Nurses and porters spend hours a day carrying medicines, linen and supplies between wards. Hospitals need a driverless indoor delivery robot with a cabinet and three locked drawers. It shares corridors and lifts with patients. Only identified staff may open it, or a key holder if the power fails. Staff must also be able to load it while it stands on its charger. One person must be able to move a dead robot on the level. Every outside surface is wiped with disinfectant daily.

The maker builds small series of machines. It has saws, lathes, mills, routers, welding and sheet-metal equipment, and suppliers for moulding, casting, forming, printing, rubber, electronics and finishing.

| Target | Value |
|---|---|
| Volume | 60 a year |
| Payload | 100 kg: 80 in the cabinet, 20 in the drawers |
| Cabinet goods | supply boxes 400 × 300 × 220 mm |
| Size, closed | at most 1,250 long, 600 wide, 1,250 mm high |
| Own mass | at most 120 kg |
| Speed | at least 0.9 m/s |
| Turning | within a 1.4 m circle, for lifts |
| Running time | 8 h at 130 W average, 25.6 V supply |
| Floor | 6° ramps, 10 mm thresholds, 30 mm lift gaps |
| Stability | 100 N sideways at the top, empty |
| Existing charger | two contacts 44 mm apart, 74 mm above the floor |
| Protection of people | stopping functions to ISO 13849, PL d |
| Cost | build at most €20,000 each; tooling at most €40,000 in all |

## Design

**What the floor asks**

Laden, the robot weighs about 200 kg. A 6° ramp then asks 200 × 9.81 × sin 6° = 205 N of pull, plus some rolling drag. The lift asks for a small turning circle. I compare two layouts on a body about 1.1 m long.

- A steered nose wheel with fixed wheels near the tail turns about a point some 980 mm behind the nose. It sweeps almost 2 m.
- Two separately driven wheels near the middle turn the robot about their own axle. That axle lies 629 mm behind the front bumper, so the circle is 1.26 m.

I take the second, with castors at the four corners.

Six wheels on a stiff body don't all stay down. At the foot of a ramp, with castors 428 mm ahead of the axle and 351 mm behind it, the drive wheels would hang (428 × 351 / 779) × tan 6° = 20 mm in the air. Drive wheels on springs alone would stay down, but their grip would not grow with the load.

So each side gets a rocker, with the drive wheel 225 mm ahead of its pivot and a rear castor 126 mm behind. The wheel takes 126/351, or 36 per cent, of whatever the pivot carries. A spring of 103 N a side adds grip when the robot is empty. I estimate 730 N on both tyres when laden, which at a friction of 0.6 gives 438 N of pull.

In the worst ramp position the front castor stands 466 mm from the axle. It rises 49 mm over a base of 691 mm, so the rocker turns about 4.1°. Rubber stops end its travel at 4.5° up and 4.3° down.

The pivot stands well back under the cabinet. By my estimate it takes 740 N of drive to lift the nose with the load at the rear, and the tyres slip at about 490 N. The pivot is a 16 mm shoulder screw held by a post at each end, so it isn't loaded as a cantilever.

**Drive and supply**

The wheels are 165 mm in diameter. At 120 rpm they give 1.04 m/s. Each bought drive is rated at 18 N m, so the pair pushes 2 × 18 / 0.0825 = 436 N, which is just what the tyres can hold. A bigger motor would gain little, as the tyres would soon slip. The gearbox's own bearings carry the wheel, so I add no shaft or coupling. The whole drive passes out sideways through a 64 mm bore in the rocker arm once its brake lever is off.

The battery holds 25.6 V × 50 Ah = 1,280 Wh, or 9.8 h at 130 W. It stands on the floor plate, low and ahead of the axle.

**Where the goods go**

The robot meets the charger with its tail, so a rear door would be blocked there. It would also be only 422 mm wide between the posts. A door in the left side gives 540 mm. I stand the cabinet over the rear of the base and the drawers in a console at the front, facing the user.

Ribbed liners stand 63 mm off the end walls, so that the shelf and tray pass the door when it stands at 90°. Between the ribs 447 mm remain, enough for a 400 mm box. There is about 300 mm of height both under the tray and over the shelf.

The drawers run on three-rail slides rated at 25 kg a pair, against 10 kg in the deep drawer and 5 kg in each shallow one. They have no handles. A spring plunger pushes each one out when a small servo lifts its hook. I estimate 0.13 N m if someone tugs with 20 N at the same moment, and the servo stalls at 0.18. A key lifts the same hook without power. The door has a solenoid latch, and its key turns the cam clear of the bolt.

**Shapes that 60 a year can pay for**

Injection moulds for covers of this size would break the €40,000 tooling limit with the first tool or two. Folded metal covers need no tools, but their seams hold dirt. Vacuum-formed ABS needs one simple form per shape, and nine forms cover the base ends, console shell, liners, door skin, tray and cabinet top. Upright walls lean at least 1.5° to leave the form.

The laser scanners look out through a slot from 142 to 168 mm above the floor. In a one-piece nose that slot would be an undercut. I therefore form each end as two storeys and bond them together behind the slot.

The frame is 25 mm square 6061 tube with 4 mm walls, welded, with solid posts for the deck and floor screws. Deck and floor plate are laser-cut 5 mm 5052 sheet. They tie the frame together, and their rims carry the bumpers. Console walls and drawers are folded 5052. The cabinet is welded from 35 mm posts and 30 mm beams, and bonded panels close it. Small odd-shaped blocks are printed in PA12, which needs no tool.

**Stopping for people**

One scanner looks forward and one back, each with more than 220° of view through its slot. Neither sees the flanks. There, two bumper bands that are pressure-sensitive edges must do the work. At 20° a second on the spot, a flank would swing at up to 0.16 m/s and use up the 9 mm band in 0.06 s, so it could squeeze someone against a wall. I therefore limit turning on the spot to 5° a second, and reversing to 0.2 m/s. A flank then swings at up to 0.04 m/s, which leaves about 0.22 s to stop; a quarter turn takes 18 s. Before release, the stopping path is to be measured, and turning must be slowed further if it doesn't fit the band's give. Floor sensors watch for stairs. All of these report to one safety relay, which removes motor torque through two channels and sets the brakes. The stop button also opens the motor contactor.

For a dead robot, a keyed pull in the tail frees both brakes by cable. A tow strap's pull goes through a 5 mm steel bracket into the deck, because the plastic cover couldn't take it.

**Cables, assembly and service**

Leads rise through two grommets in the deck, behind the drawers. Those to the console shell have loops, so the shell slides 400 mm forward with its plugs still in.

The order of assembly is: weld the frame; hang the rockers; fit out the floor plate on the bench and screw it on; slide in the drives; add the covers, deck and bumpers; then the console frame, shell and drawers; last the cabinet and its door. With the bumper bands and a skirt off, a wheel drive comes out without lifting the deck.

**Check against the brief**

- Payload: the load is shared as 600 N on the cabinet floor, 150 N on the shelf, 50 N on the tray and 200 N in the drawers. Slides and castors are rated above their shares. The whole, and above all the thin rear legs of the rocker arms, is to be load-tested.
- Boxes: met for 400 × 300 × 220 mm, with 447 mm of width, about 300 mm of height and a shelf 410 mm deep.
- Size: met, 1,108 × 527 × 1,110 mm over bumpers, door pull and stop button, against 1,250 × 600 × 1,250.
- Mass: about 100 kg by estimate; to be weighed.
- Speed: met, 1.04 m/s against 0.9. Turning circle: met, 1.26 m against 1.4.
- Running time: met by calculation with a new battery, 9.8 h against 8. At 80 per cent of its capacity only 7.9 h remain, so the battery must be replaced before it has aged that far.
- Ramp: met by calculation, 205 N plus drag against 436 N.
- Lift gap: not met yet, and to be tested. A 100 mm castor in a 30 mm gap asks 0.31 of its load, about 250 N for the front pair at an estimated 800 N. The 75 mm rear pair asks 0.44 of the remaining 430 N or so, about 190 N. The tyres hold 438 N. A front castor's wheel is 40 mm wide with 5 mm round edges, so 30 mm of flat tread bridges the gap even if it stands along it; a 32 mm wheel could wedge there. But a rear castor's wheel is only 25 mm wide, and could drop in. Before release, the rear pair needs wheels as wide as the front ones. A fork for these would graze the rocker arm, which stands 36 mm from the swivel, so arm, castor pad and floor opening have to be worked out anew.
- Threshold: missed from standstill. A 10 mm edge asks 0.75 of the front castors' load, about 600 N, and the tyres hold 438 N. The smaller rear castors ask 0.93 of theirs. The robot must roll onto it, and that is to be tested before release. If the run-up doesn't carry it over, the front castors need larger wheels. If it is stopped against an edge, the controller first backs it off by 0.3 m at 0.2 m/s, as long as the rear scanner sees a clear way, and then drives on. That is about eight times the front castors' trail, which gives them room to swing round again.
- Stability: not shown yet. With the front castors turned inward, 981 × 0.12 / 1.09 = 108 N against 100, but those 8 per cent rest on an estimated mass and leave out the door's weight on the left. Mass and centre of gravity are to be measured; if they fall short, ballast must go on the floor plate, within the 120 kg allowed.
- Charger: contacts 44 mm apart and 74 mm up, as asked. They stand 5 mm behind the bumpers' face, so docking is to be tested. If the charger's own contacts don't reach in that far, the robot's must be set further out.
- Access: met. Badge or fingerprint opens it, and keys do so without power.
- Loading on the charger: met, through the side door and the front drawers.
- PL d: to be assessed and tested as a whole.
- Moving it dead: to be tested. The brake release springs back, so the person must keep pulling. That is safe, but awkward.
- Disinfectant: to be tested on the ABS. The hand scanner's coiled cord is the one outside cable, and the hardest thing to wipe.
- Volume: met by the choice of processes; no made piece needs a hard mould.
- Build cost and tooling: not costed, so neither the €20,000 nor the €40,000 is shown to be kept. Suppliers' prices must be asked and added up before release. Formed covers, laser-cut sheet, printed blocks and bought drives serve both.

One change named above isn't in the model yet: it still has the 25 mm rear castor wheels.

design.py (build123d, millimetres) builds the pieces and their assembly, and ends with product, the parts list, where each made piece names the folder of its shop programs. Its other words: bodies: what moves as one, the first standing still; joins: how the copies of a body hold; joints: a tree, each at 0 in the pose drawn; stops: copies that meet at the end of a range; loops: pins that close a linkage; couples: gears, screws, belts and cables; followers: pushed along until they touch; rolls: how it runs on the floor; springs: their two ends; cables: drawn only; order: each copy with the way it comes from, and how far; show: about six seconds of the product at work; along: threaded on before the wire is fixed; carries: the load of its use; yearly: how many are made in a year; spec: the ratings, loads, sizes and flows of such a product; drives: what moves each axis; tools: tool points with their payload. Part 1 of 5:

FILE: design.py
"""Hospital courier: a wheeled base, a console with three locked drawers, and a side-loading cabinet.

It is laid out with the nose to -x and the cabinet door to -y, x = 0 being the seam between console and cabinet;
STANCE then turns the whole robot so that its nose points to -y.
"""

import math
from collections import namedtuple
from functools import cache

from build123d import *


SIDES = (-1, 1)  # the robot's left (door side) and right

FORM_PLAY, WALL_PLAY = 0.15, 0.3  # left on the flat faces and on the steep walls of vacuum-formed pieces

# ---- Base outline and covers
End = namedtuple("End", "way apex bow corner seam")
BASE_HALF = 254
NOSE = End(way=-1, apex=-405, bow=500, corner=150, seam=-195)
TAIL = End(way=1, apex=685, bow=700, corner=100, seam=510)
PLATE_T, PLATE_RIM = 5, 3  # deck and floor plate, whose rims stand out to carry the bands
FLOOR_TOP, DECK_TOP = 40, 256
DECK_UNDER = DECK_TOP - PLATE_T
COVER_T, COVER_GAP, SKIRT_SEAM = 3, 0.3, 375
COVER_DRAFT = 1.5  # upright walls lean so much to leave the forming tool
SLOT_LOW, SLOT_HIGH, SLOT_EDGES = 142, 168, (7, 9)  # the laser scanners look out here
FACET_LOW, FACET_IN = 100, 10  # sloping band that carries the rangers
RANGER_Z = 119
INFRARED_ANGLES, SONAR_PAIR_ANGLES, SONAR_ANGLE = (12, 25), (3, 58), 80  # from straight ahead
TAIL_SONAR_X = 548
INFRARED_W, INFRARED_H, SONAR_D, SONAR_PITCH = 46, 20, 14, 22
VENT_D, VENT_RISE, VENT_STEP, VENT_REACH = 4.5, 8, 9.6, 65
VENT_COUNTS = (15, 14, 13, 13, 13, 13)  # from the top row down; each row starts half a step further in, and a diamond stays blank in the middle
CHEEK_L, CHEEK_RUN, CHEEK_IN, CHEEK_Z = 6, 20, 37, (110, 172)  # where the slot runs out into the flank
CHEEK_GAPS = (0.5, 0.3)  # for glue, on the lower and the upper cover's wall
HATCH_ANGLE, HATCH_LOW, HATCH_HIGH, HATCH_T = 11.5, 56, 96, 1.5
LUG_ANGLE, LUG_Z, LUG_SPREAD, LUG_DEEP, LUG_HOLE = 29, 228, 5, 26, 3.8
KEY_SWITCH_X, KEY_SWITCH_D, KEY_SWITCH_FLATS = -217, 19, 16.5
RELEASE_ANGLE, RELEASE_Z, RELEASE_STROKE, RELEASE_L = 13.5, 217, 20, 60  # keyed pull that frees both brakes; its ring hangs over the tail's slot
RELEASE_ROD, RELEASE_COLLAR = 10, 12
TOW_T, TOW_R, TOW_W, TOW_FLANGE, TOW_BELOW, TOW_SCREW_IN, TOW_PITCH = 5, 7.5, 36, 46, 18, 36, 20  # bracket between that pull and the deck
AIR_ANGLE, AIR_Z = 9.5, 209
AIR_IN, AIR_W, AIR_PITCH, FAN_T, FAN_GUARD_T = 14, 60, 50, 15, 2  # fan and loudspeaker behind the vents
NOSE_BLOCK_ANGLE, TAIL_BLOCK_ANGLE, BLOCK_DEEP, BLOCK_H = 16, 10.5, 24, 18
BAND_T, BAND_PINCH, LOW_BAND, HIGH_BAND = 9, 0.15, (33, 51), (236, 258)
BAND_LEAD_ANGLE, BAND_LEAD_Z, BAND_LEAD_HOLE = -6, (46.5, 243), 7  # both bands are safety edges; their leads enter the tail behind them
BADGE_X, BADGE_Z, BADGE_L, BADGE_H, BADGE_T = 215, 141, 290, 130, 1.5
SKIRT_SCREW_Z = 190
HIDDEN_SCREW_Z, HIDDEN_SCREW_X = 243.5, (-30, 340, 480)  # under the upper band
TAIL_SCREW_X, TAIL_SCREW_Z = 388, (106, 188)

# ---- Frame, all
TUBE, TUBE_WALL, TUBE_R = 25, 4, 2
RAIL_Y = BASE_HALF - COVER_T - TUBE / 2
RAIL_ENDS = (-190, 506)
RAIL_UNDER = DECK_UNDER - TUBE
POST_L = RAIL_UNDER - FLOOR_TOP
FRONT_X, MIDDLE_X, SPRING_X, PIVOT_X, TAIL_POST_X, REAR_X = -138, 95, 130, 440, 380, 490
WIDE_POST, INNER_POST_Y = 40, 109.5
DOWEL_D, DOWEL_L, DOWEL_HOLE, POST_DOWEL_X = 8, 14, 8.3, 12  # ISO 2338
Castor = namedtuple("Castor", "d wide high trail plate plate_t holes race crown legs axle room")
FRONT_CASTOR = Castor(100, 40, 128, 38, (85, 100), 3, (60, 80), 64, 13, 24.5, 10, 92)
REAR_CASTOR = Castor(75, 25, 100, 30, (77, 67), 2.5, (61.5, 51.5), 50, 11.5, 19, 8, 72)
CASTOR_Y, CASTOR_REACH, PAD_T = 158, 75, 10
CASTOR_SWING = 3  # the rear castors' openings are so much longer in front, where the rockers swing them
FRONT_CASTORS = [(FRONT_X - CASTOR_REACH, s * CASTOR_Y) for s in SIDES]

# ---- Drive pods; OUT sizes run outward from the robot's middle plane
# Each pod is a rocker with the drive wheel ahead of its pivot and a rear castor behind it. The pivot stands behind the cabinet's load:
# with 800 N in the cabinet's rear half it takes 740 N to lift the nose, and the tyres slip at 490 (friction 0.6).
AXLE_X, WHEEL_D, WHEEL_W, TYRE_BORE, RIM_D, RIM_LIP, HUB_HOLE, WEB_HOLE = 215, 165, 45, 137, 140, 2, 20, 18
AXLE_Z, ARM_L = WHEEL_D / 2, PIVOT_X - AXLE_X
BUMP, DROOP = 4.5, 4.3  # drive wheel up and down; the crest and the foot of a 6 degree ramp ask 4.1
GEAR_RATIO = 25
ARM_OUT, ARM_T, ARM_TAIL, TAIL_HALF, LEG_H = 128, 12, 115, 12.5, 26
REAR_CASTOR_X, REAR_PAD_L, REAR_PAD_W = 566, 84, 72
REAR_CASTORS = [(REAR_CASTOR_X, s * (ARM_OUT + ARM_T + REAR_PAD_W / 2)) for s in SIDES]
PILOT_D, FLANGE_PCD, FLANGE_D, FLANGE_T = 64, 78, 90, 8  # of the wheel drive, whose motor, brake and encoder all pass the pilot's bore
OUTPUT_D, OUTPUT_PCD, OUTPUT_PIN, OUTPUT_OUT = 63, 50, 6, 225  # its output flange, ISO 9409-1-50-4-M6
TYRE_OUT, HUB_SEAT, HUB_PIN_HOLE = 190, 3, 6.2
PIVOT_D, PIVOT_L, PIVOT_HOLE, PIVOT_SEAT, PIVOT_HEAD_HOLE, PIVOT_SINK, POST_LEAD = 16, 120, 16.25, 5, 25, 14.5, 0.5  # shoulder screw ISO 7379
SLEEVE_D, BUSH_D, BUSH_L = 30, 18, 17
SLEEVE_GAP = 1.4  # a bush's flange, and play for the welded frame
SLEEVE_OUT = INNER_POST_Y + TUBE / 2 + SLEEVE_GAP
SLEEVE_L = RAIL_Y - TUBE / 2 - SLEEVE_GAP - SLEEVE_OUT
SPRING_Y = ARM_OUT + ARM_T / 2
SPRING_D, SPRING_WIRE, SPRING_COILS, SPRING_FREE = 44, 3.2, 9, 180  # 103 N, which adds 90 N to the tyre's load
SEAT_D, SEAT_T, SPIGOT_D, LOW_SPIGOT, HIGH_SPIGOT = 46, 5, 36.8, 26, 50
SPRING_LOW, SPRING_HIGH = AXLE_Z + TAIL_HALF + SEAT_T, RAIL_UNDER - SEAT_T
LOW_SEAT_THREAD, HIGH_SEAT_THREAD, END_THREAD = 18, 21, 14  # depths of tapped holes
DROOP_PAD_X = 114

BATTERY_X, BATTERY_L, BATTERY_W, BATTERY_H = -34, 150, 330, 170
TRAY_T, STRAP_T, STRAP_W, STRAP_PAD_T, STRAP_SQUEEZE, STRAP_SCREW_Y = 1.5, 2, 40, 5, 1.6, 184
LIDAR_X, LIDAR_BASE, LIDAR_W, LIDAR_FOOT_Y, STAND_T = (-338, 622), 92, 60, 48, 2
Unit = namedtuple("Unit", "l w h plugs")
DRIVER = Unit(92, 70, 34, [(-34, -18), (-34, 18), (34, -18), (34, 18), (0, 0)])
CONTACTOR = Unit(56, 46, 60, [(-16, -12), (-16, 12), (16, -12), (16, 12)])
SAFETY_RELAY = Unit(92, 60, 70, [(x, y) for x in (-33, -11, 11, 33) for y in (-20, 0, 20)])
FUSE_BLOCK = Unit(90, 64, 36, [(-32, -18), (-32, 18), (0, -18), (0, 18), (32, -18), (32, 18)])
CONVERTER = Unit(90, 70, 32, [*FUSE_BLOCK.plugs, (-16, 0)])
CONSOLE_HUB = Unit(70, 100, 24, [(x, y) for x in (-20, 20) for y in (-36, -12, 12, 36)])
SENSOR_BOX = Unit(130, 44, 24, [*((x, y) for y in (-11, 11) for x in (-50, -28, -6, 16)), (48, 0)])
UNIT_X, DRIVER_Y, RELAY_Y, BASE_BOX_X, CONVERTER_X = 364, 183, 85, 448, 530
FLOOR_SENSORS = [(-315, 210), (330, 238), (650, 165)]  # on each side: ahead of the wheels, outside the tyre, and behind the rear castor
SENSOR_D, SENSOR_HOLE, SENSOR_ENDS, SENSOR_NUT = 12, 12.3, (-10, 35), 4
SHELF_PLATE_X, SHELF_PLATE_T = 222, 3
PILLAR_D, PILLAR_L, PILLARS = 12, 105, [(SHELF_PLATE_X + i * 65, j * 85) for i in SIDES for j in SIDES]
COMPUTER_L, COMPUTER_W, COMPUTER_H, COMPUTER_HOLES = 130, 150, 46, 100  # VESA 100
BOARD_T, BOARD_HOLE, STANDOFF_L = 1.6, 3.2, 8
BASE_BOARD_X, BASE_BOARD, LOCK_BOARD = -220, (110, 90), (62, 130)
CHARGER_X, CHARGER_W, CHARGER_Z = 668, 84, 74
TRUNK_X, TRUNK_Y, TRUNK_HOLE = -24, 204, 30

# ---- Console shell
CONSOLE_HALF, CONSOLE_TOP = 246, 1087
CONSOLE_APEX, CONSOLE_BOW, CONSOLE_CORNER, CONSOLE_EDGE = -388, 520, 120, 16
SHELL_BACK = -2  # the seam leaves the welded cabinet its play
SHELL_T = 4
SHELL_DRAFT = 1.5  # flanks and crown lean so much to leave the forming tool
DESK_X, DESK_Z, DESK_SLOPE = -344, 825, 44
FACE_X, FACE_EDGE, CHIN_Z, CHIN_SLOPE, BROW_Z, BROW_SLOPE = -352, 10, 305, 26, 704, 48  # flat face for the drawers, between chin and brow
SCOOP_X, SCOOP_Y, SCOOP_LEDGE, SCOOP_DEEP, SCOOP_END = -180, 179, 738, 82, 226
GRIP_D, GRIP_UNDER, GRIP_OUT, GRIP_FOOT, GRIP_POST_D, GRIP_FLAT, GRIP_PLATE, GRIP_PLATE_T = 20, 38, 45, 12, 25, 8, 36, 2
BUTTON_S, BUTTON_UNDER = 96, 58  # a finger reaches it under the bar; sizes named _S run up the desk from its lower edge
SCREEN_S, SCREEN_L, SCREEN_W, SCREEN_RIM, SCREEN_DEEP, VESA = 163, 342, 258, 10, 48, 100
READER_S, READER_Y, FINGER_S, FINGER_Y = 300, -184, 152, -150
HOLDER_S, HOLDER_Y = 298, 185
STOP_X, STOP_Y, LAMP_X = -32, 190, -32
WINDOW_Z, WINDOW_W, WINDOW_H, PANE_T, LENS_Y = 750, 256, 40, 1.5, (-38, 12, 40)
CLIFF_Y, CLIFF_Z, CLIFF_W, CLIFF_H = 30, 688, 36, 12
SHELL_SCREW_X, SHELL_SCREW_Z = -42, (282, 620, 912)
SHELL_BLOCK_Y, SHELL_BLOCK_L = 231, 46

# ---- Drawers and their frame
DRAWER_NAMES, DRAWER_PITCH = ("deep", "middle", "top"), 96
SLIDE_Z = [435 + k * DRAWER_PITCH for k in range(3)]
DRAWER_OUT, RAIL_OUT = (210, 130, 55), (82, 55, 26)  # how far drawers and middle rails stand out
BOX_HALF, BOX_L, BOX_T, BOX_ABOVE, BOX_BELOW = 160, 300, 1.5, 26, (114, 44, 44)  # above and below the slide
BOX_X = FACE_X - 1
CORNER_LEG, CORNER_ABOVE = 15, 3.5  # angles inside the boxes
FRONT_W, FRONT_T, FRONT_ABOVE, FRONT_BELOW = 368, 4, 37, (122, 52, 52)
SLIDE_H, SLIDE_L, SLIDE_DEEP, SLIDE_X = 35, 300, 13.1, -346  # ball-bearing slide 35 x 300, in the middle of its side space of 12.7 to 13.5
SLIDE_HOLES, RAIL_HOLES = (37, 261), (35, 265)
WALL_Y, WALL_T, WALL_TOP, WALL_FLANGE = BOX_HALF + SLIDE_DEEP, 2, 915, 32
WALL_OUT = WALL_Y + WALL_T
BACK_X, BACK_T, BACK_SCREW_Z = -5, 2, (330, 660, 890)
FOOT_X, FOOT_Y, FOOT_DOWEL_X = (-280, -180, -80), 194, (-250, -110)
GUARD_ENDS, GUARD_T, GUARD_ABOVE, GUARD_RIVET_X = (-340, -56), 1.5, 41, (-300, -100)
GUARD_TOP = SLIDE_Z[-1] + GUARD_ABOVE
CAMERA_X, HUB_X, HUB_Y, SENSOR_BOX_Y = -316, -170, 50, -70
DOOR_LEAD_Y, DOOR_LEAD_Z = -196, 770  # socket in the back panel; the door latch is plugged in from the cabinet
WINDOW_X, LEAD_Z = -85, 780  # the leads pass each wall through a window
ANTENNA_X, ANTENNA_Y, ANTENNA_TAB, ANTENNA_L = -85, 194, 36, 110  # on top of each wall, under the plastic shell

# ---- Drawer latches; sizes named _DOWN run down from the slide's middle
LOCK_X, LOCK_DOWN = -248, 25
LOCK_D, LOCK_FLATS, LOCK_PLATE_T = 16, 13.5, 2  # cam lock 16, for a cut-out of 16.2 x 13.7
HOOK_X, HOOK_DOWN, HOOK_T, HOOK_LIFT, PAWL, PAWL_UNDER = -160, 31, 2, 11, (27, 37), 4
STRIKE_DOWN, STRIKE_T, STRIKE_HOLES, STRIKE_SLOT, OVERTRAVEL = 36, 8, (6, 17), 3, 3
STRIKE_X = HOOK_X + PAWL[1] + OVERTRAVEL
SERVO_X, SERVO_DOWN, SERVO_Y, SERVO_TURN, SERVO_HOLES, HORN_L = -205, 16, 198, 80, (8.6, -19.2), 11
LATCH_ENDS, LATCH_FEET, LATCH_SCREW_X = (-218, -108), (345, 690), (-203, -123)
LOCK_BOARD_X, LOCK_BOARD_Z = -143, 575
SWITCH_X, SWITCH_DOWN, SWITCH_L, SWITCH_SLOT = -45.5, 31, 40, 3  # 1.5 from a drawer that is pushed home, 4.5 from a latched one
EJECTOR_L, EJECTOR_STROKE, EJECTOR_DOWN = 46, 28, 10

# ---- Cabinet
CABINET_L, CABINET_HALF, CABINET_TOP = 610, CONSOLE_HALF, 1066
COLUMN, COLUMN_WALL, COLUMN_R, COLUMN_SEAMS = 35, 2.5, 5, [480 + 142 * k for k in range(4)]
HINGE_WALL = 4  # of the post that takes the hinges' rivets
SEAM_W, SEAM_DEEP = 3, 1
BEAM, BEAM_WALL, PANEL_T, CABINET_FLOOR_T, SIDE_PANEL_T, SIDE_FLANGE = 30, 2, 2, 3, 1.5, 25
COLUMN_X, COLUMN_Y = (COLUMN / 2, CABINET_L - COLUMN / 2), CABINET_HALF - COLUMN / 2
OPENING_L, OPENING_W = CABINET_L - 2 * COLUMN, 2 * (CABINET_HALF - COLUMN)
CABINET_MID, TOP_SCREW_X = (DECK_TOP + CABINET_TOP) / 2, 200
FLOOR_BEAM_X, CABINET_SCREW_Y, SPACER_D = [CABINET_L / 2 + k * 205 for k in (-1, 0, 1)], 170, 12
CABINET_HOLE, DOWEL_SLOT, WASHER_T = 8, 6, 1.6  # play for the welded frame at its M6 screws, and at its rear dowel
LINER_W, LINER_H, LINER_DEEP, LINER_T, LINER_FLANGE = 340, 726, 63, 2.2, 10
RIB_Z, RIB_L, RIB_W, RIB_H, RIB_DRAFT = [329 + 71 * k for k in range(10)], 316, 42, 16, 5
CATCH_L, CATCH_H, SKID_ENDS = 18, 4, (80, 155)  # a catch on each end of a rib, and the tray's skid that runs between the two
CATCH_ROUND = 2.4  # what their round edges add to the travel
LINER_X = (COLUMN - BEAM) / 2 + LINER_DEEP
SHELF_RIB, SHELF_W, SHELF_H, SHELF_T, SHELF_Y, SHELF_PLAY = 5, 410, 22, 1.5, -5, 1.5
BIN_RIB, BIN_W, BIN_RIM, BIN_DEEP, BIN_T, BIN_Y = 4, 390, 20, 48, 2.2, -20
ROOF_X, ROOF_L, ROOF_W, ROOF_H, ROOF_T = 321, 638, 500, 18, 2.6
CEILING_T = 3
CORE_T = ROOF_H - CEILING_T
DOOR_OPEN, DOOR_SWING = 40, 110
DOOR_L, DOOR_H, DOOR_Z, DOOR_T, DOOR_BACK_T = 534, 740, 663, 2.6, 2
FRAME_W, FRAME_DEEP, FRAME_WALL, FRAME_IN = 50, 20, 2, (6, 7)  # welded tube frame between the door's skin and back
DOOR_DEEP = FRAME_DEEP + DOOR_T
HINGE_X, HINGE_R, HINGE_Z, HINGE_HOLE, HINGE_PITCH, HINGE_T = 573.5, 3.5, (345, 985), 16, 30, 1.5
DOOR_LOCK_IN, DOOR_LOCK_Z, PULL_IN, PULL_Z, PULL_L, PULL_PITCH = 36, 915, 200, 995, 200, 150
DOOR_STOP_W, DOOR_STOP_H = 20, 12
STAY_FOOT, STAY_SLIDER_X, STAY_PITCH, STAY_T = 110, 330, 24, 2  # friction stay under the door stop
KEEPER_W, KEEPER_L, KEEPER_T, KEEPER_DOWN, KEEPER_BACK = 30, 105, 5, 14, 2.5  # so far under the lock and behind the door
KEEPER_SLOT = 6  # the latch is set in these slots, so that its bolt covers the cam by 8 and, drawn, clears it by 5
BOLT_STROKE, BOLT_PROUD, MAGNET_D, MAGNET_T, MAGNET_HOLE, MAGNET_DOWN = 13, 15.5, 15, 4, 15.25, 85

# ---- Threads: pitch, clearance hole, and the hole for a self-clinching nut
PITCH = {2: 0.4, 3: 0.5, 4: 0.7, 5: 0.8, 6: 1, 8: 1.25, 12: 1.75}
CLEAR = {3: 3.4, 4: 4.5, 5: 5.5, 6: 6.6, 8: 9}
CLINCH_HOLE = {3: 4.2, 4: 5.4, 6: 8.7}
SUNK_HEAD = 2.24  # times the thread, ISO 10642
INSERT_HOLE, SMALL_PILOT = {4: 5, 5: 6}, 2.3
RIVET_HOLE, TAPPING_PILOT, CORE_PILOT, DRIVER_HOLE, PANEL_HOLE, LEAD_HOLE, LENS_HOLE = 4.2, 2.8, 3.2, 10, 16.25, 20, 16
SPACER_HOLE, SOCKET_HOLE = 12.25, 28

X, Y, Z = Vector(1, 0, 0), Vector(0, 1, 0), Vector(0, 0, 1)
UP = (Align.CENTER, Align.CENTER, Align.MIN)
DOWN = (Align.CENTER, Align.CENTER, Align.MAX)
FLIP = Rot(180, 0, 0)
STANCE = Rot(0, 0, 90)
CUT = Mode.SUBTRACT


def sin(degrees):
    return math.sin(math.radians(degrees))


def cos(degrees):
    return math.cos(math.radians(degrees))


def tan(degrees):
    return math.tan(math.radians(degrees))


def spot(x, y, z, out=Z, along=None):
    """A place whose z axis points out of the face that it lies on."""
    out = Vector(out)
    return Location(Plane((x, y, z), x_dir=along or (Y if abs(out.X) > 0.99 else X), z_dir=out))


def grid(dx, dy, z=0):
    return [Pos(i * dx / 2, j * dy / 2, z) for i in SIDES for j in SIDES]


def circle_of(pcd, z=0, first=45, count=4):
    return [Rot(0, 0, first + k * 360 / count) * Pos(pcd / 2, 0, z) for k in range(count)]


def on(frames, places):
    """Every place of a piece, on every copy of that piece."""
    return [frame * place for frame in frames for place in places]


# ---- Features that many pieces share; each works on the part that is being built
def block(x0, x1, y0, y1, z0, z1, mode=Mode.ADD):
    with Locations(((x0 + x1) / 2, (y0 + y1) / 2, (z0 + z1) / 2)):
        Box(abs(x1 - x0), abs(y1 - y0), abs(z1 - z0), mode=mode)


def disc(d, z0, z1, mode=Mode.ADD):
    with Locations((0, 0, min(z0, z1))):
        Cylinder(d / 2, abs(z1 - z0), align=UP, mode=mode)


def holes(places, d, depth, above=0):
    with Locations(*[place * Pos(0, 0, above) for place in places]):
        Cylinder(d / 2, depth + above, align=DOWN, mode=CUT)


def bosses(places, d, depth):
    with Locations(*places):
        Cylinder(d / 2, depth, align=DOWN)


def blind_threads(places, d, depth):
    """Tapped to depth, and drilled three pitches further."""
    holes(places, d, depth)
    holes(places, round(d - PITCH[d], 1), depth + 3 * PITCH[d])


def countersinks(places, d, depth):
    """For ISO 10642 heads."""
    holes(places, CLEAR[d], depth)
    with Locations(*places):
        Cone(d / 2, SUNK_HEAD * d / 2, (SUNK_HEAD - 1) * d / 2, align=DOWN, mode=CUT)


def turned(outline):
    """The half section (diameter, z) of a turned piece."""
    with BuildSketch(Plane.XZ) as section:
        Polygon(*[(d / 2, z) for d, z in outline], align=None)
    return section.sketch


def folded(plane, line, t, radius):
    """The section of bent sheet along its middle line, with one inside radius."""
    line = [Vector(*p) for p in line]
    lefts = [Z.cross(b - a).normalized() for a, b in zip(line, line[1:])]
    mitres = [lefts[0], *((a + b) / (1 + a.dot(b)) for a, b in zip(lefts, lefts[1:])), lefts[-1]]
    faces = {s: [p + m * (s * t / 2) for p, m in zip(line, mitres)] for s in SIDES}
    with BuildSketch(plane) as section:
        Polygon(*[(p.X, p.Y) for p in faces[-1] + faces[1][::-1]], align=None)
        for k, (a, b) in enumerate(zip(lefts, lefts[1:]), 1):
            inside = 1 if a.cross(b).Z > 0 else -1
            for s in SIDES:
                fillet(section.vertices().sort_by_distance(faces[s][k])[0], radius if s == inside else radius + t)
    return section.sketch


def channel(plane, half, rise, t, radius):
    """A U whose web lies on the plane's x axis; half is its outside, rise its legs' height (downward if negative)."""
    web = math.copysign(t / 2, rise)
    return folded(plane, [(t / 2 - half, rise), (t / 2 - half, web), (half - t / 2, web), (half - t / 2, rise)], t, radius)


def hat(plane, half, high, foot, t):
    """A hat section on its two feet; half and high are its inside."""
    y, z = half + t / 2, high + t / 2
    return folded(plane, [(-foot, t / 2), (-y, t / 2), (-y, z), (y, z), (y, t / 2), (foot, t / 2)], t, t)


def pan(length, width, high, corner, edge, draft, inset=0, under=0):
    """A drafted pad on z = 0 with a rounded top edge; inset gives the room in a thermoformed one."""
    grow = under * tan(draft) - inset / cos(draft)
    with BuildPart() as pad:
        with BuildSketch(Plane.XY.offset(-under)):
            if corner == width / 2:
                SlotOverall(length + 2 * grow, width + 2 * grow)
            else:
                RectangleRounded(length + 2 * grow, width + 2 * grow, corner + grow)
        extrude(amount=high - inset + under, taper=draft)
        fillet(pad.faces().sort_by(Axis.Z)[-1].edges(), edge - inset)
    return pad.part


def double_d(d, flats):
    """The cut-out for a barrel with two flats, which look along x."""
    with BuildSketch() as hole:
        Circle(d / 2 + 0.1)
        Rectangle(flats + 0.2, 2 * d, mode=Mode.INTERSECT)
        fillet(hole.vertices(), 2.2)
    return hole.sketch


def tube_section(plane, size, wall, radius, deep=None):
    deep = deep or size
    with BuildSketch(plane) as section:
        RectangleRounded(size, deep, radius)
        if radius > wall:
            RectangleRounded(size - 2 * wall, deep - 2 * wall, radius - wall, mode=CUT)
        else:
            Rectangle(size - 2 * wall, deep - 2 * wall, mode=CUT)
    return section.sketch


# ======================================================================= Base: frame, plates and covers
def bowed_plan(way, apex, bow, corner, half, back, draft=0):
    """A plan that runs from x = back to a bowed end with two round corners."""
    far = apex + way * 10
    narrow = half - abs(far) * tan(draft)
    with BuildSketch() as plan:
        Polygon(*[(back, -half - back * tan(draft)), (far, -narrow), (far, narrow), (back, half + back * tan(draft))][::way], align=None)
        with Locations((apex - way * bow, 0)):
            Circle(bow, mode=Mode.INTERSECT)
        fillet([v for v in plan.vertices() if abs(v.Y) > half / 2 and abs(v.X - apex) < bow / 4], corner)
    return plan.sketch


def end_plan(end, inset, back):
    return bowed_plan(end.way, end.apex - end.way * inset, end.bow - inset, end.corner - inset, BASE_HALF - inset, back)


def base_plan(inset=0):
    with BuildSketch() as plan:
        add(end_plan(NOSE, inset, AXLE_X))
        add(end_plan(TAIL, inset, AXLE_X))
    return plan.sketch


def on_cover(end, angle, z, inset=0, lean=0):
    """The place on nose or tail whose face looks angle to the side of straight out, and lean upward."""
    blend = math.degrees(math.asin((BASE_HALF - end.corner) / (end.bow - end.corner)))
    turn = max(-blend, min(blend, angle))
    centre = Vector(end.apex - end.way * end.bow, 0, z) + Vector(end.way * cos(turn), sin(turn)) * (end.bow - end.corner)
    out = Vector(end.way * cos(angle), sin(angle))
    return spot(*(centre + out * (end.corner - inset)), out * cos(lean) + Z * sin(lean), Z.cross(out))


COVER_LOW, COVER_HIGH = FLOOR_TOP + COVER_GAP, DECK_UNDER - COVER_GAP
FACET_START = (FACET_LOW - COVER_LOW) * tan(COVER_DRAFT)
FACET_SLOPE = math.degrees(math.atan((FACET_IN - FACET_START) / (SLOT_LOW - FACET_LOW)))


def on_wall(end, angle, z):
    """On a cover's drafted wall, which leans toward the slot from below and from above."""
    if z < SLOT_LOW:
        return on_cover(end, angle, z, (z - COVER_LOW) * tan(COVER_DRAFT), COVER_DRAFT)
    return on_cover(end, angle, z, (COVER_HIGH - z) * tan(COVER_DRAFT), -COVER_DRAFT)


def on_facet(end, angle, x=None):
    place = on_cover(end, angle, RANGER_Z, FACET_START + (RANGER_Z - FACET_LOW) * tan(FACET_SLOPE), FACET_SLOPE)
    return place if x is None else Pos(x - place.position.X, 0, 0) * place


INFRARED_AT = [on_facet(NOSE, s * a) for s in SIDES for a in INFRARED_ANGLES]
NOSE_PAIR_AT = [on_facet(NOSE, s * a) for s in SIDES for a in SONAR_PAIR_ANGLES]
TAIL_PAIR_AT = [on_facet(TAIL, s * 90, TAIL_SONAR_X) for s in SIDES]
SONAR_AT = [on_facet(NOSE, s * SONAR_ANGLE) for s in SIDES]
SONAR_CANS = [Pos(s * SONAR_PITCH / 2, 0, 0) for s in SIDES]
SONAR_HOLE = SONAR_D + 0.25
KEY_SWITCH_AT = on_facet(NOSE, -90, KEY_SWITCH_X)
RELEASE_AT = on_wall(TAIL, RELEASE_ANGLE, RELEASE_Z)
TOW_EYE = RELEASE_AT * Pos(0, 0, -COVER_T - WALL_PLAY - TOW_T / 2)
TOW_AT = Pos(TOW_EYE.position.X, TOW_EYE.position.Y, DECK_UNDER) * Rot(0, 0, RELEASE_ANGLE)
TOW_HOLES = [Pos(-TOW_SCREW_IN, s * TOW_PITCH / 2, 0) for s in SIDES]
LUG_AT = [on_cover(NOSE, s * LUG_ANGLE, DECK_UNDER) for s in SIDES]
LUG_SCREWS = [on_wall(NOSE, s * LUG_ANGLE + k * LUG_SPREAD, LUG_Z) for s in SIDES for k in SIDES]
LUG_TOP = spot(0, 0, -15, Y)
BLOCK_AT = [on_cover(end, s * angle, FLOOR_TOP) for end, angle in ((NOSE, NOSE_BLOCK_ANGLE), (TAIL, TAIL_BLOCK_ANGLE)) for s in SIDES]
BLOCK_AT += [on_cover(TAIL, s * TAIL_BLOCK_ANGLE, DECK_UNDER) * Rot(0, 0, 180) for s in SIDES]
BLOCK_FOOT = spot(0, 0, -14, -Y)
FLOOR_INSERTS, DECK_INSERTS = on(BLOCK_AT[:4], [BLOCK_FOOT]), on(LUG_AT, [LUG_TOP]) + on(BLOCK_AT[4:], [BLOCK_FOOT])
UNDER_DECK = DECK_INSERTS + on([TOW_AT], TOW_HOLES)
HATCH_Z = (HATCH_LOW + HATCH_HIGH) / 2
HATCH_R = NOSE.bow + WALL_PLAY - (HATCH_Z - COVER_LOW) * tan(COVER_DRAFT)
HATCH_AT = Pos(NOSE.apex + NOSE.bow - HATCH_R, 0, HATCH_Z) * Rot(0, COVER_DRAFT, 0)
HATCH_SCREWS = [on_wall(NOSE, s * (HATCH_ANGLE - 1), z) for s in SIDES for z in (HATCH_LOW + 8, HATCH_HIGH - 8)]
HATCH_BLOCK_AT = [on_wall(NOSE, s * (HATCH_ANGLE - 1), HATCH_Z) for s in SIDES]
AIR_AT = [on_wall(NOSE, s * AIR_ANGLE, AIR_Z) for s in SIDES]
VENTS = [[Pos(s * ((k + row / 2) * VENT_STEP - VENT_REACH), ((len(VENT_COUNTS) - 1) / 2 - row) * VENT_RISE, 0) for row, count in enumerate(VENT_COUNTS)
          for k in range(count)] for s in SIDES]
VENT_DEEP = COVER_T + 7
BAND_LEAD_AT = [on_wall(TAIL, BAND_LEAD_ANGLE, z) for z in BAND_LEAD_Z]
FAN_AT, SPEAKER_AT = (place * Pos(0, 0, -AIR_IN) * FLIP for place in AIR_AT)
SKIRT_SCREWS = [(FRONT_X, SKIRT_SCREW_Z), *((x, HIDDEN_SCREW_Z) for x in HIDDEN_SCREW_X), *((TAIL_SCREW_X, z) for z in TAIL_SCREW_Z)]
DECK_POST_X = (FRONT_X, MIDDLE_X, TAIL_POST_X, REAR_X)
DECK_SCREWS = [(x, s * y) for x, y in (*((x, RAIL_Y) for x in DECK_POST_X), (FRONT_X, CASTOR_Y)) for s in SIDES]
FLOOR_SCREWS = [(x, s * y) for x, y in (*((x, RAIL_Y) for x in DECK_POST_X), (PIVOT_X, RAIL_Y), (PIVOT_X, INNER_POST_Y)) for s in SIDES]
FLOOR_DOWELS = [(TAIL_POST_X + POST_DOWEL_X, s * RAIL_Y) for s in SIDES]
CONSOLE_FEET = [(x, s * FOOT_Y) for s in SIDES for x in FOOT_X]
CABINET_FEET = [(x, s * CABINET_SCREW_Y) for x in FLOOR_BEAM_X[::2] for s in SIDES]
CONSOLE_DOWELS = [(x, s * FOOT_Y) for s in SIDES for x in FOOT_DOWEL_X]
CABINET_DOWELS = [(x, 0) for x in COLUMN_X]


def side_rail(side):
    with BuildPart() as rail:
        extrude(tube_section(Plane.YZ.offset(RAIL_ENDS[0]), TUBE, TUBE_WALL, TUBE_R), amount=RAIL_ENDS[1] - RAIL_ENDS[0], dir=X)
        holes([Pos(x, 0, TUBE / 2) for x in DECK_POST_X], CLEAR[5], TUBE)
        holes([spot(x, side * TUBE / 2, HIDDEN_SCREW_Z - RAIL_UNDER - TUBE / 2, Y * side) for x in HIDDEN_SCREW_X], 4, TUBE_WALL)
    return rail.part


@cache
def make_left_rail():
    return side_rail(-1)


@cache
def make_right_rail():
    return side_rail(1)


@cache
def make_cross_tube():
    with BuildPart() as tube:
        extrude(tube_section(Plane.XZ, TUBE, TUBE_WALL, TUBE_R), amount=RAIL_Y - TUBE / 2, both=True)
        holes([Pos(0, s * CASTOR_Y, TUBE / 2) for s in SIDES], CLEAR[5], TUBE)  # deck screws, or vents for welding
    return tube.part


def frame_post(width=TUBE, top_thread=True):
    """A solid post that stands on the floor plate; its outer face looks to -y."""
    with BuildPart() as post:
        Box(width, TUBE, POST_L, align=UP)
        blind_threads([FLIP], 6, END_THREAD)
        if top_thread:
            blind_threads([Pos(0, 0, POST_L)], 5, 13)
    return post.part


@cache
def make_front_post():
    with BuildPart() as post:
        add(frame_post())
        blind_threads([spot(0, -TUBE / 2, SKIRT_SCREW_Z - FLOOR_TOP, -Y)], 4, 10)
    return post.part


@cache
def make_plain_post():
    return frame_post()


PIVOT_FACE = spot(0, -TUBE / 2, AXLE_Z - FLOOR_TOP, -Y)


def lead_in(part, d):
    """The mouth of a post's widest bore."""
    return [e for e in part.edges().filter_by(GeomType.CIRCLE) if abs(2 * e.radius - d) < 0.01 and abs(e.arc_center.Y + TUBE / 2) < 0.01]


@cache
def make_pivot_post():
    with BuildPart() as post:
        add(frame_post(WIDE_POST, top_thread=False))
        holes([PIVOT_FACE], PIVOT_HOLE, TUBE)
        holes([PIVOT_FACE], PIVOT_HEAD_HOLE, PIVOT_SINK)
        chamfer(lead_in(post.part, PIVOT_HEAD_HOLE), POST_LEAD)
    return post.part


@cache
def make_inner_post():
    with BuildPart() as post:
        add(frame_post(top_thread=False))
        holes([PIVOT_FACE], 12, TUBE)
        holes([PIVOT_FACE], PIVOT_HOLE, PIVOT_SEAT)
        chamfer(lead_in(post.part, PIVOT_HOLE), POST_LEAD)
    return post.part


@cache
def make_tail_post():
    with BuildPart() as post:
        add(frame_post(WIDE_POST))
        holes([spot(TAIL_SCREW_X - TAIL_POST_X, -TUBE / 2, z - FLOOR_TOP, -Y) for z in TAIL_SCREW_Z], 4, TUBE)
        holes([Pos(POST_DOWEL_X, 0, 0) * FLIP], DOWEL_D, DOWEL_L)
    return post.part


@cache
def make_castor_hanger():
    length = RAIL_UNDER - FRONT_CASTOR.high - PAD_T
    with BuildPart() as hanger:
        Box(TUBE, TUBE, length, align=UP)
        blind_threads([Pos(0, 0, length)], 5, 13)
    return hanger.part


@cache
def make_castor_pad():
    with BuildPart() as pad:
        with BuildSketch() as plan:
            Polygon((-45, -54), (45, -54), (CASTOR_REACH + 19, -24), (CASTOR_REACH + 19, 24), (45, 54), (-45, 54), align=None)
            fillet(plan.vertices(), 8)
        extrude(amount=PAD_T)
        holes(grid(*FRONT_CASTOR.holes, PAD_T), 8, PAD_T)
    return pad.part


@cache
def make_deck():
    def at(points):
        return [Pos(x, y, PLATE_T) for x, y in points]

    with BuildPart() as deck:
        extrude(base_plan(-PLATE_RIM), amount=PLATE_T)
        countersinks(at(DECK_SCREWS + [tuple(place.position)[:2] for place in UNDER_DECK]), 5, PLATE_T)
        holes(at(CONSOLE_FEET + CABINET_FEET), CLINCH_HOLE[6], PLATE_T)
        holes(at(CONSOLE_DOWELS + CABINET_DOWELS), DOWEL_D, PLATE_T)
        holes(at([(TRUNK_X, s * TRUNK_Y) for s in SIDES]), TRUNK_HOLE, PLATE_T)
    return deck.part


def unit_ears(unit, z=0):
    return [Pos(s * (unit.l / 2 + 6), 0, z) for s in SIDES]


def board_holes(size, z=0):
    return grid(size[0] - 10, size[1] - 10, z)


DRIVER_AT = [Pos(UNIT_X, s * DRIVER_Y, FLOOR_TOP) for s in SIDES]
CONTACTOR_AT, FUSE_AT, RELAY_AT = (Pos(UNIT_X, k * RELAY_Y, FLOOR_TOP) for k in (-1, 0, 1))
CONVERTER_AT, BASE_BOX_AT = Pos(CONVERTER_X, 0, FLOOR_TOP), Pos(BASE_BOX_X, 0, FLOOR_TOP) * Rot(0, 0, 90)
FLOOR_SENSOR_AT = [Pos(x, s * y, FLOOR_TOP) for s in SIDES for x, y in FLOOR_SENSORS]
FLOOR_UNITS = [*((place, DRIVER) for place in DRIVER_AT), (CONTACTOR_AT, CONTACTOR), (FUSE_AT, FUSE_BLOCK), (RELAY_AT, SAFETY_RELAY),
               (CONVERTER_AT, CONVERTER), (BASE_BOX_AT, SENSOR_BOX)]
UNIT_EARS = [place * ear for place, unit in FLOOR_UNITS for ear in unit_ears(unit)]
LIDAR_STAND_AT = [Pos(x, 0, FLOOR_TOP) * Rot(0, 0, 180 * (x > 0)) for x in LIDAR_X]
LIDAR_FEET = [Pos(0, s * LIDAR_FOOT_Y, 0) for s in SIDES]
LIDAR_HOLES = [Pos(s * 20, 0, 0) for s in SIDES]
BASE_BOARD_AT = Pos(BASE_BOARD_X, 0, FLOOR_TOP)
BATTERY_AT = Pos(BATTERY_X, 0, FLOOR_TOP)
STRAP_HOLES = [Pos(0, s * STRAP_SCREW_Y, 0) for s in SIDES]
CHARGER_AT = Pos(CHARGER_X, 0, FLOOR_TOP)
CHARGER_HOLES = [Pos(0, s * 30, 0) for s in SIDES]


@cache
def make_floor_plate():
    def at(points):
        return [Pos(x, y, PLATE_T) for x, y in points]

    def under(places):
        return [Pos(0, 0, PLATE_T - FLOOR_TOP) * place for place in places]

    with BuildPart() as floor:
        with BuildSketch() as plan:
            # Room for motors and arms to drop; it is open at the edge, where wheels and wheel drives come out
            for length, near, far in ((92, 32, ARM_OUT), (WHEEL_D + 12, ARM_OUT - 10, BASE_HALF + 20)):
                with Locations(*[(AXLE_X, s * (near + far) / 2) for s in SIDES]):
                    Rectangle(length, far - near)
            fillet(plan.vertices(), 4)
            with Locations(*FRONT_CASTORS):
                Circle(FRONT_CASTOR.room)
            with Locations(*[(x - CASTOR_SWING / 2, y) for x, y in REAR_CASTORS]):
                SlotCenterToCenter(CASTOR_SWING, 2 * REAR_CASTOR.room)
        extrude(base_plan(-PLATE_RIM), amount=PLATE_T)
        extrude(plan.sketch, amount=PLATE_T, mode=CUT)
        holes(at(FLOOR_SCREWS), CLEAR[6], PLATE_T)
        holes(at(FLOOR_DOWELS), DOWEL_HOLE, PLATE_T)
        holes(at(PILLARS + [tuple(insert.position)[:2] for insert in FLOOR_INSERTS]) + under(on([CHARGER_AT], CHARGER_HOLES)), CLEAR[5], PLATE_T)
        holes(under(FLOOR_SENSOR_AT), SENSOR_HOLE, PLATE_T)
        holes(under(on([BATTERY_AT], STRAP_HOLES)), 5, PLATE_T)
        holes(under(UNIT_EARS + on(LIDAR_STAND_AT, LIDAR_FEET)), 4, PLATE_T)
        holes(under(on([BASE_BOARD_AT], board_holes(BASE_BOARD))), 3, PLATE_T)
    return floor.part


def lower_form(end, inset=0, under=0):
    """The storey under the scanner's slot, as a solid that runs past the seam; inset gives the room in it."""
    back = end.seam - end.way * (40 - inset)
    with BuildPart() as form:
        extrude(Pos(0, 0, COVER_LOW - under) * end_plan(end, inset - under * tan(COVER_DRAFT), back), amount=FACET_LOW - COVER_LOW + under, dir=Z,
                taper=COVER_DRAFT)
        extrude(form.faces().sort_by(Axis.Z)[-1], amount=SLOT_LOW - inset - FACET_LOW, taper=FACET_SLOPE)
        fillet(form.faces().sort_by(Axis.Z)[-1].edges(), SLOT_EDGES[0] - inset)
    return form.part


def upper_form(end, inset=0, under=0):
    """The storey over the slot; it is formed upside down."""
    back = end.seam - end.way * (40 - inset)
    with BuildPart() as form:
        extrude(Pos(0, 0, COVER_HIGH + under) * FLIP * end_plan(end, inset - under * tan(COVER_DRAFT), back),
                amount=COVER_HIGH - SLOT_HIGH - inset + under, taper=COVER_DRAFT)
        fillet(form.faces().sort_by(Axis.Z)[0].edges(), SLOT_EDGES[1] - inset)
    return form.part


def cover(form, end):
    with BuildPart() as shell:
        add(form(end))
        add(form(end, COVER_T, 1), mode=CUT)
        block(end.seam, AXLE_X, -BASE_HALF - 5, BASE_HALF + 5, 0, DECK_TOP, CUT)
    return shell.part


def scanner_notch(end):
    """Lets the lower cover slide past its laser scanner."""
    near, far = end.seam - end.way * 10, LIDAR_X[end is TAIL] + end.way * (LIDAR_W / 2 + 1)
    with BuildSketch(Plane.XY.offset(SLOT_LOW)) as notch:
        with Locations(((near + far) / 2, 0)):
            RectangleRounded(abs(far - near), LIDAR_W + 2, 8)
    return notch.sketch


def window(place, width, high, corner):
    with BuildSketch(Plane(place)) as opening:
        if corner == high / 2:
            SlotOverall(width, high)
        else:
            RectangleRounded(width, high, corner)
    return opening.sketch


def infrared_window(place):
    return window(place, INFRARED_W + 0.2, INFRARED_H + 0.2, (INFRARED_H + 0.2) / 2)


def key_switch_window():
    return KEY_SWITCH_AT * double_d(KEY_SWITCH_D, KEY_SWITCH_FLATS)


def service_window():
    return window(on_cover(NOSE, 0, HATCH_Z), 160, 26, 8)  # behind the hatch


def charger_window():
    return window(on_cover(TAIL, 0, CHARGER_Z), CHARGER_W + 4, 32, 4)


@cache
def make_lower_nose_cover():
    with BuildPart() as nose:
        add(cover(lower_form, NOSE))
        extrude(scanner_notch(NOSE), amount=-COVER_T, mode=CUT)
        for opening in [service_window(), *map(infrared_window, INFRARED_AT)]:
            extrude(opening, amount=12, both=True, mode=CUT)
        holes(HATCH_SCREWS, SMALL_PILOT, COVER_T + 1, 1)
        holes(on(NOSE_PAIR_AT, SONAR_CANS) + SONAR_AT, SONAR_HOLE, COVER_T + 2, 1)
        extrude(key_switch_window(), amount=COVER_T + 1, both=True, mode=CUT)
    return nose.part


@cache
def make_upper_nose_cover():
    with BuildPart() as nose:
        add(cover(upper_form, NOSE))
        holes([place * vent for place, field in zip(AIR_AT, VENTS) for vent in field], VENT_D, VENT_DEEP, 1)
        holes(LUG_SCREWS, LUG_HOLE, COVER_T + 1, 1)
    return nose.part


@cache
def make_lower_tail_cover():
    with BuildPart() as tail:
        add(cover(lower_form, TAIL))
        extrude(scanner_notch(TAIL), amount=-COVER_T, mode=CUT)
        extrude(charger_window(), amount=12, both=True, mode=CUT)
        holes(on(TAIL_PAIR_AT, SONAR_CANS), SONAR_HOLE, COVER_T + 2, 1)
        holes(BAND_LEAD_AT[:1], BAND_LEAD_HOLE, COVER_T + 1, 1)
    return tail.part


@cache
def make_upper_tail_cover():
    with BuildPart() as tail:
        add(cover(upper_form, TAIL))
        holes([RELEASE_AT], PANEL_HOLE, COVER_T + 1, 1)
        holes(BAND_LEAD_AT[1:], BAND_LEAD_HOLE, COVER_T + 1, 1)
    return tail.part


@cache
def make_tow_bracket():
    """Takes the tow strap's pull from the brake release to the deck; its leg leans with the cover's wall."""
    eye = TOW_AT.inverse() * TOW_EYE
    drop, lean = -eye.position.Z, tan(COVER_DRAFT)
    line = [(-TOW_FLANGE, -TOW_T / 2), ((drop - TOW_T / 2) * lean, -TOW_T / 2), (-TOW_BELOW * lean, -drop - TOW_BELOW)]
    with BuildPart() as bracket:
        extrude(folded(Plane.XZ, line, TOW_T, TOW_R), amount=TOW_W / 2, both=True)
        across = bracket.edges().filter_by(lambda e: abs(e.length - TOW_T) < 0.01)
        fillet(across.group_by(Axis.X)[0] + across.group_by(Axis.Z)[0], 5)
        holes([eye], PANEL_HOLE, TOW_T, TOW_T)
        holes(TOW_HOLES, 5, TOW_T)
    return bracket.part


CHEEK_Y = BASE_HALF - 2
SLOT_WALL_Y = (LIDAR_W / 2 + 2, CHEEK_Y - CHEEK_IN - 0.5)


@cache
def make_slot_wall():
    """Closes the slot at the back, and ties the two storeys together."""
    with BuildPart() as wall:
        Box(SLOT_WALL_Y[1] - SLOT_WALL_Y[0], SLOT_HIGH - SLOT_LOW - 2 * FORM_PLAY, COVER_T, align=UP)
    return wall.part


@cache
def make_left_slot_cheek():
    """Blends the slot's end into the flank, along the scanner's line of sight; turned round, it serves the tail's right side."""
    front = NOSE.seam - CHEEK_L
    with BuildPart() as cheek:
        with BuildSketch(Plane.XY.offset(CHEEK_Z[0])) as plan:
            Polygon((NOSE.seam, -CHEEK_Y), (NOSE.seam, CHEEK_IN - CHEEK_Y), (front - CHEEK_RUN, CHEEK_IN - CHEEK_Y), (front, -CHEEK_Y), align=None)
            fillet(plan.vertices().sort_by_distance((front, -CHEEK_Y, 0))[0], 5)
            fillet(plan.vertices().sort_by(Axis.X)[0], 2)
        extrude(amount=CHEEK_Z[1] - CHEEK_Z[0])
        for form, gap in zip((lower_form, upper_form), CHEEK_GAPS):
            add(Pos(0, -gap, 0) * form(NOSE, -FORM_PLAY), mode=CUT)
    return cheek.part


@cache
def make_right_slot_cheek():
    return mirror(make_left_slot_cheek(), Plane.XZ)


@cache
def make_nose_lug():
    """Hangs the nose on the deck, and stays there when the nose is unscrewed."""
    to_lug = LUG_AT[0].inverse()
    with BuildPart() as lug:
        block(-21, 21, LUG_Z - DECK_UNDER - 9, 0, -LUG_DEEP, 0)
        add(to_lug * upper_form(NOSE, COVER_T, 1), mode=Mode.INTERSECT)
        holes(on([to_lug], LUG_SCREWS[:2]), TAPPING_PILOT, 18)
        holes([LUG_TOP], INSERT_HOLE[5], 12)
    return lug.part


@cache
def make_cover_block():
    """Bonded inside a cover's rim; floor plate or deck is screwed to it."""
    with BuildPart() as lug:
        block(-10, 10, 0, BLOCK_H, -BLOCK_DEEP, 0)
        add(BLOCK_AT[0].inverse() * lower_form(NOSE, COVER_T, 1), mode=Mode.INTERSECT)
        holes([BLOCK_FOOT], INSERT_HOLE[5], 12)
    return lug.part

@cache
def make_hatch_block():
    """Bonded behind the nose's thin wall, to give the hatch's screws their depth."""
    to_block, deep = HATCH_BLOCK_AT[0].inverse(), 14
    with BuildPart() as lug:
        Box(14, HATCH_HIGH - HATCH_LOW - 2, deep, align=DOWN)
        add(to_block * lower_form(NOSE, COVER_T, 1), mode=Mode.INTERSECT)
        holes(on([to_block], HATCH_SCREWS[:2]), SMALL_PILOT, deep + 1)
    return lug.part


@cache
def make_air_duct():
    """Bonded behind the vents; it carries the fan or the loudspeaker."""
    with BuildPart() as duct:
        with BuildSketch():
            RectangleRounded(AIR_W, AIR_W, 5)
            Circle(AIR_W / 2 - 3, mode=CUT)
        extrude(amount=-AIR_IN)
        add(AIR_AT[0].inverse() * upper_form(NOSE, COVER_T, 1), mode=Mode.INTERSECT)
        holes([place * FLIP for place in grid(AIR_PITCH, AIR_PITCH, -AIR_IN)], SMALL_PILOT, 8.5)
    return duct.part


def curved_plate(radius, t, angle, high):
    """A plate rolled about an upright axis; the middle of its hollow face is the origin, and it bulges to -x."""
    with BuildPart() as plate:
        with BuildSketch(Plane((radius, 0, 0), x_dir=(-cos(angle), sin(angle), 0), z_dir=(sin(angle), cos(angle), 0))):
            with Locations((radius + t / 2, 0)):
                Rectangle(t, high)
        revolve(axis=Axis((radius, 0, 0), Z), revolution_arc=2 * angle)
    return plate.part


@cache
def make_nose_hatch():
    with BuildPart() as hatch:
        add(curved_plate(HATCH_R, HATCH_T, HATCH_ANGLE, HATCH_HIGH - HATCH_LOW))
        holes(on([HATCH_AT.inverse()], HATCH_SCREWS), CLEAR[3], 1, 3)
    return hatch.part


def skirt(front, rear):
    """Lies flat: x as in the robot, y is the height."""
    with BuildPart() as panel:
        block(front + 0.5, rear - 0.5, COVER_LOW, COVER_HIGH, 0, COVER_T)
        holes([Pos(x, z, COVER_T) for x, z in SKIRT_SCREWS if front < x < rear], CLEAR[4], COVER_T)
    return panel.part


@cache
def make_side_skirt():
    return skirt(NOSE.seam, SKIRT_SEAM)


@cache
def make_rear_skirt():
    return skirt(SKIRT_SEAM, TAIL.seam)


@cache
def make_side_plate():
    with BuildPart() as plate:
        with BuildSketch():
            RectangleRounded(BADGE_L, BADGE_H, 8)
        extrude(amount=BADGE_T)
    return plate.part


def band(low, high, plate_top, hollow):
    """A safety edge, joined to a loop, whose groove pinches a plate's rim; it pulls off by hand, and then the covers are free."""
    with BuildPart() as ring:
        extrude(base_plan(-BAND_T), amount=high - low)
        fillet(ring.edges().group_by(Axis.Z)[0] + ring.edges().group_by(Axis.Z)[-1], BAND_T - 3)
        extrude(base_plan(), amount=high - low, mode=CUT)
        extrude(Pos(0, 0, plate_top - PLATE_T - low + BAND_PINCH) * base_plan(-PLATE_RIM), amount=PLATE_T - 2 * BAND_PINCH, mode=CUT)
        if hollow:  # hides the skirts' top screws
            extrude(Pos(0, 0, HIDDEN_SCREW_Z - low - 4.5) * base_plan(-2.5), amount=9, mode=CUT)
    return ring.part


@cache
def make_lower_band():
    return band(*LOW_BAND, FLOOR_TOP, hollow=False)


@cache
def make_upper_band():
    return band(*HIGH_BAND, DECK_TOP, hollow=True)


# ======================================================================= Drive pods; z runs outward along the axle
POD_AT = [spot(AXLE_X, 0, AXLE_Z, Y * s) for s in SIDES]
ARM_FACE = ARM_OUT + ARM_T
PILOT_LEAD = 0.4
OUTPUT_PIN_AT = Pos(OUTPUT_PCD / 2, 0, 0)
PIVOT_OUT = INNER_POST_Y + TUBE / 2 - PIVOT_SEAT


def swing_arm_blank(side):
    """Its tail reaches forward to the spring, and its leg back to the castor; up is +y on the left arm and -y on the right one."""
    big, top = FLANGE_D / 2 + 1, REAR_CASTOR.high + PAD_T - AXLE_Z
    knee, end = REAR_CASTOR_X - REAR_CASTOR.room - AXLE_X, REAR_CASTOR_X + REAR_PAD_L / 2 - AXLE_X
    taper = ARM_L + SLEEVE_D / 2
    outline = [(0, -top), (taper, -top), (knee, top - LEG_H), (end, top - LEG_H), (end, top), (0, top)]
    with BuildPart() as arm:
        with BuildSketch() as plan:
            Circle(big)
            Polygon(*[(x, -side * z) for x, z in outline][::-side], align=None)
            Rectangle(ARM_TAIL, 2 * TAIL_HALF, align=(Align.MAX, Align.CENTER))
            fillet([v for v in plan.vertices() if abs(abs(v.Y) - TAIL_HALF) < 0.01 and -big <= v.X < 0], 12)
            fillet([v for v in plan.vertices() if abs(abs(v.Y) - top) < 0.01 and 0 < v.X <= big], 20)
            fillet(plan.vertices().group_by(Axis.X)[0] + plan.vertices().group_by(Axis.X)[-1], 4)
        extrude(amount=ARM_T)
        holes([Pos(ARM_L, 0, ARM_T)], SLEEVE_D + 0.2, ARM_T)
    return arm.part


def swing_arm(side):
    with BuildPart() as arm:
        add(swing_arm_blank(side))
        holes([Pos(0, 0, ARM_T)], PILOT_D, ARM_T)
        holes(circle_of(FLANGE_PCD, ARM_T), 6, ARM_T)
        holes([spot(SPRING_X - AXLE_X, TAIL_HALF, ARM_T / 2, Y)], CLEAR[6], 2 * TAIL_HALF)
        chamfer([e for e in arm.edges().filter_by(GeomType.CIRCLE) if abs(e.radius - PILOT_D / 2) < 0.01 and e.center().Z > 1], PILOT_LEAD)
    return arm.part


@cache
def make_left_swing_arm():
    return swing_arm(-1)


@cache
def make_right_swing_arm():
    return swing_arm(1)


@cache
def make_pivot_sleeve():
    with BuildPart() as sleeve:
        disc(SLEEVE_D, 0, SLEEVE_L)
        disc(BUSH_D, 0, SLEEVE_L, CUT)
        chamfer(sleeve.edges().filter_by(GeomType.CIRCLE), 0.5)
    return sleeve.part


@cache
def make_rear_castor_pad():
    """Its -y edge is welded to the arm's leg."""
    with BuildPart() as pad:
        with BuildSketch() as plan:
            Rectangle(REAR_PAD_L, REAR_PAD_W)
            fillet(plan.vertices().group_by(Axis.Y)[-1], 8)
        extrude(amount=PAD_T)
        holes(grid(*REAR_CASTOR.holes, PAD_T), 8, PAD_T)
    return pad.part


@cache
def make_wheel_hub():
    """Centred on the drive's output flange (ISO 9409-1-50-4-M6), clocked by its pin, and clamped by four screws."""
    seat = OUTPUT_OUT - TYRE_OUT
    web = seat - HUB_SEAT
    with BuildPart() as hub:
        revolve(turned([(RIM_D - 11, -RIM_LIP), (RIM_D + 2 * RIM_LIP, -RIM_LIP), (RIM_D + 2 * RIM_LIP, 0), (RIM_D, 0), (RIM_D, WHEEL_W - 1),
                        (RIM_D - 2, WHEEL_W), (HUB_HOLE, WHEEL_W), (HUB_HOLE, seat), (OUTPUT_D, seat), (OUTPUT_D, web + 0.5), (OUTPUT_D + 1, web),
                        (RIM_D - 12, web), (RIM_D - 12, 0.5 - RIM_LIP)]), Axis.Z)
        holes(circle_of(OUTPUT_PCD, WHEEL_W), CLEAR[6], WHEEL_W)
        holes([OUTPUT_PIN_AT * Pos(0, 0, WHEEL_W)], HUB_PIN_HOLE, WHEEL_W)
        holes(circle_of(96, WHEEL_W, 30, 6), WEB_HOLE, WHEEL_W)
    return hub.part


def spring_seat(spigot):
    with BuildPart() as seat:
        revolve(turned([(0, 0), (SEAT_D, 0), (SEAT_D, SEAT_T), (SPIGOT_D, SEAT_T), (SPIGOT_D, SEAT_T + 6), (SPIGOT_D - 10, SEAT_T + 16),
                        (SPIGOT_D - 10, SEAT_T + spigot), (0, SEAT_T + spigot)]), Axis.Z)
    return seat.part


@cache
def make_lower_spring_seat():
    with BuildPart() as seat:
        add(spring_seat(LOW_SPIGOT))
        blind_threads([FLIP], 6, LOW_SEAT_THREAD)
    return seat.part


@cache
def make_upper_spring_seat():
    with BuildPart() as seat:
        add(spring_seat(HIGH_SPIGOT))
        blind_threads([Pos(0, 0, SEAT_T + HIGH_SPIGOT)], 6, HIGH_SEAT_THREAD)
    return seat.part


@cache
def make_suspension_spring():
    with BuildPart() as spring:
        disc(SPRING_D, 0, SPRING_HIGH - SPRING_LOW)
        disc(SPRING_D - 2 * SPRING_WIRE, 0, SPRING_HIGH - SPRING_LOW, CUT)
    return spring.part


# ======================================================================= Carriers for supply and controls
BATTERY_TOP = TRAY_T + BATTERY_H
SHELF_PLATE_AT = Pos(SHELF_PLATE_X, 0, FLOOR_TOP + PILLAR_L)
COMPUTER_AT = SHELF_PLATE_AT * Pos(0, 0, SHELF_PLATE_T)


@cache
def make_battery_tray():
    with BuildPart() as tray:
        extrude(channel(Plane.XZ, BATTERY_L / 2 + 2 * TRAY_T + 0.2, 20, TRAY_T, TRAY_T), amount=STRAP_SCREW_Y + 14, both=True)
        holes(STRAP_HOLES, CLEAR[5], 0, TRAY_T)
    return tray.part


@cache
def make_battery_strap():
    with BuildPart() as strap:
        extrude(hat(Plane.YZ, BATTERY_W / 2 + 0.5, BATTERY_H + STRAP_PAD_T - STRAP_SQUEEZE, STRAP_SCREW_Y + 12, STRAP_T), amount=STRAP_W / 2, both=True)
        holes(STRAP_HOLES, CLEAR[5], 0, STRAP_T)
    return strap.part


@cache
def make_strap_pad():
    with BuildPart() as pad:
        Box(STRAP_W, BATTERY_W - 30, STRAP_PAD_T, align=UP)
    return pad.part


@cache
def make_scanner_stand():
    with BuildPart() as stand:
        extrude(hat(Plane.YZ, LIDAR_W / 2 + 2, LIDAR_BASE - FLOOR_TOP - STAND_T, LIDAR_FOOT_Y + 10, STAND_T), amount=LIDAR_W / 2, both=True)
        holes(LIDAR_FEET, CLEAR[4], 0, STAND_T)
        holes(LIDAR_HOLES, CLEAR[4], 0, LIDAR_BASE)
    return stand.part


@cache
def make_pillar():
    with BuildPart() as pillar:
        disc(PILLAR_D, 0, PILLAR_L)
        blind_threads([FLIP, Pos(0, 0, PILLAR_L)], 5, END_THREAD)
    return pillar.part


@cache
def make_computer_plate():
    with BuildPart() as plate:
        with BuildSketch():
            RectangleRounded(150, 190, 10)
            Circle(35, mode=CUT)
        extrude(amount=SHELF_PLATE_T)
        holes([Pos(x - SHELF_PLATE_X, y, SHELF_PLATE_T) for x, y in PILLARS], CLEAR[5], SHELF_PLATE_T)
        holes(grid(COMPUTER_HOLES, COMPUTER_HOLES, SHELF_PLATE_T), CLEAR[4], SHELF_PLATE_T)
    return plate.part
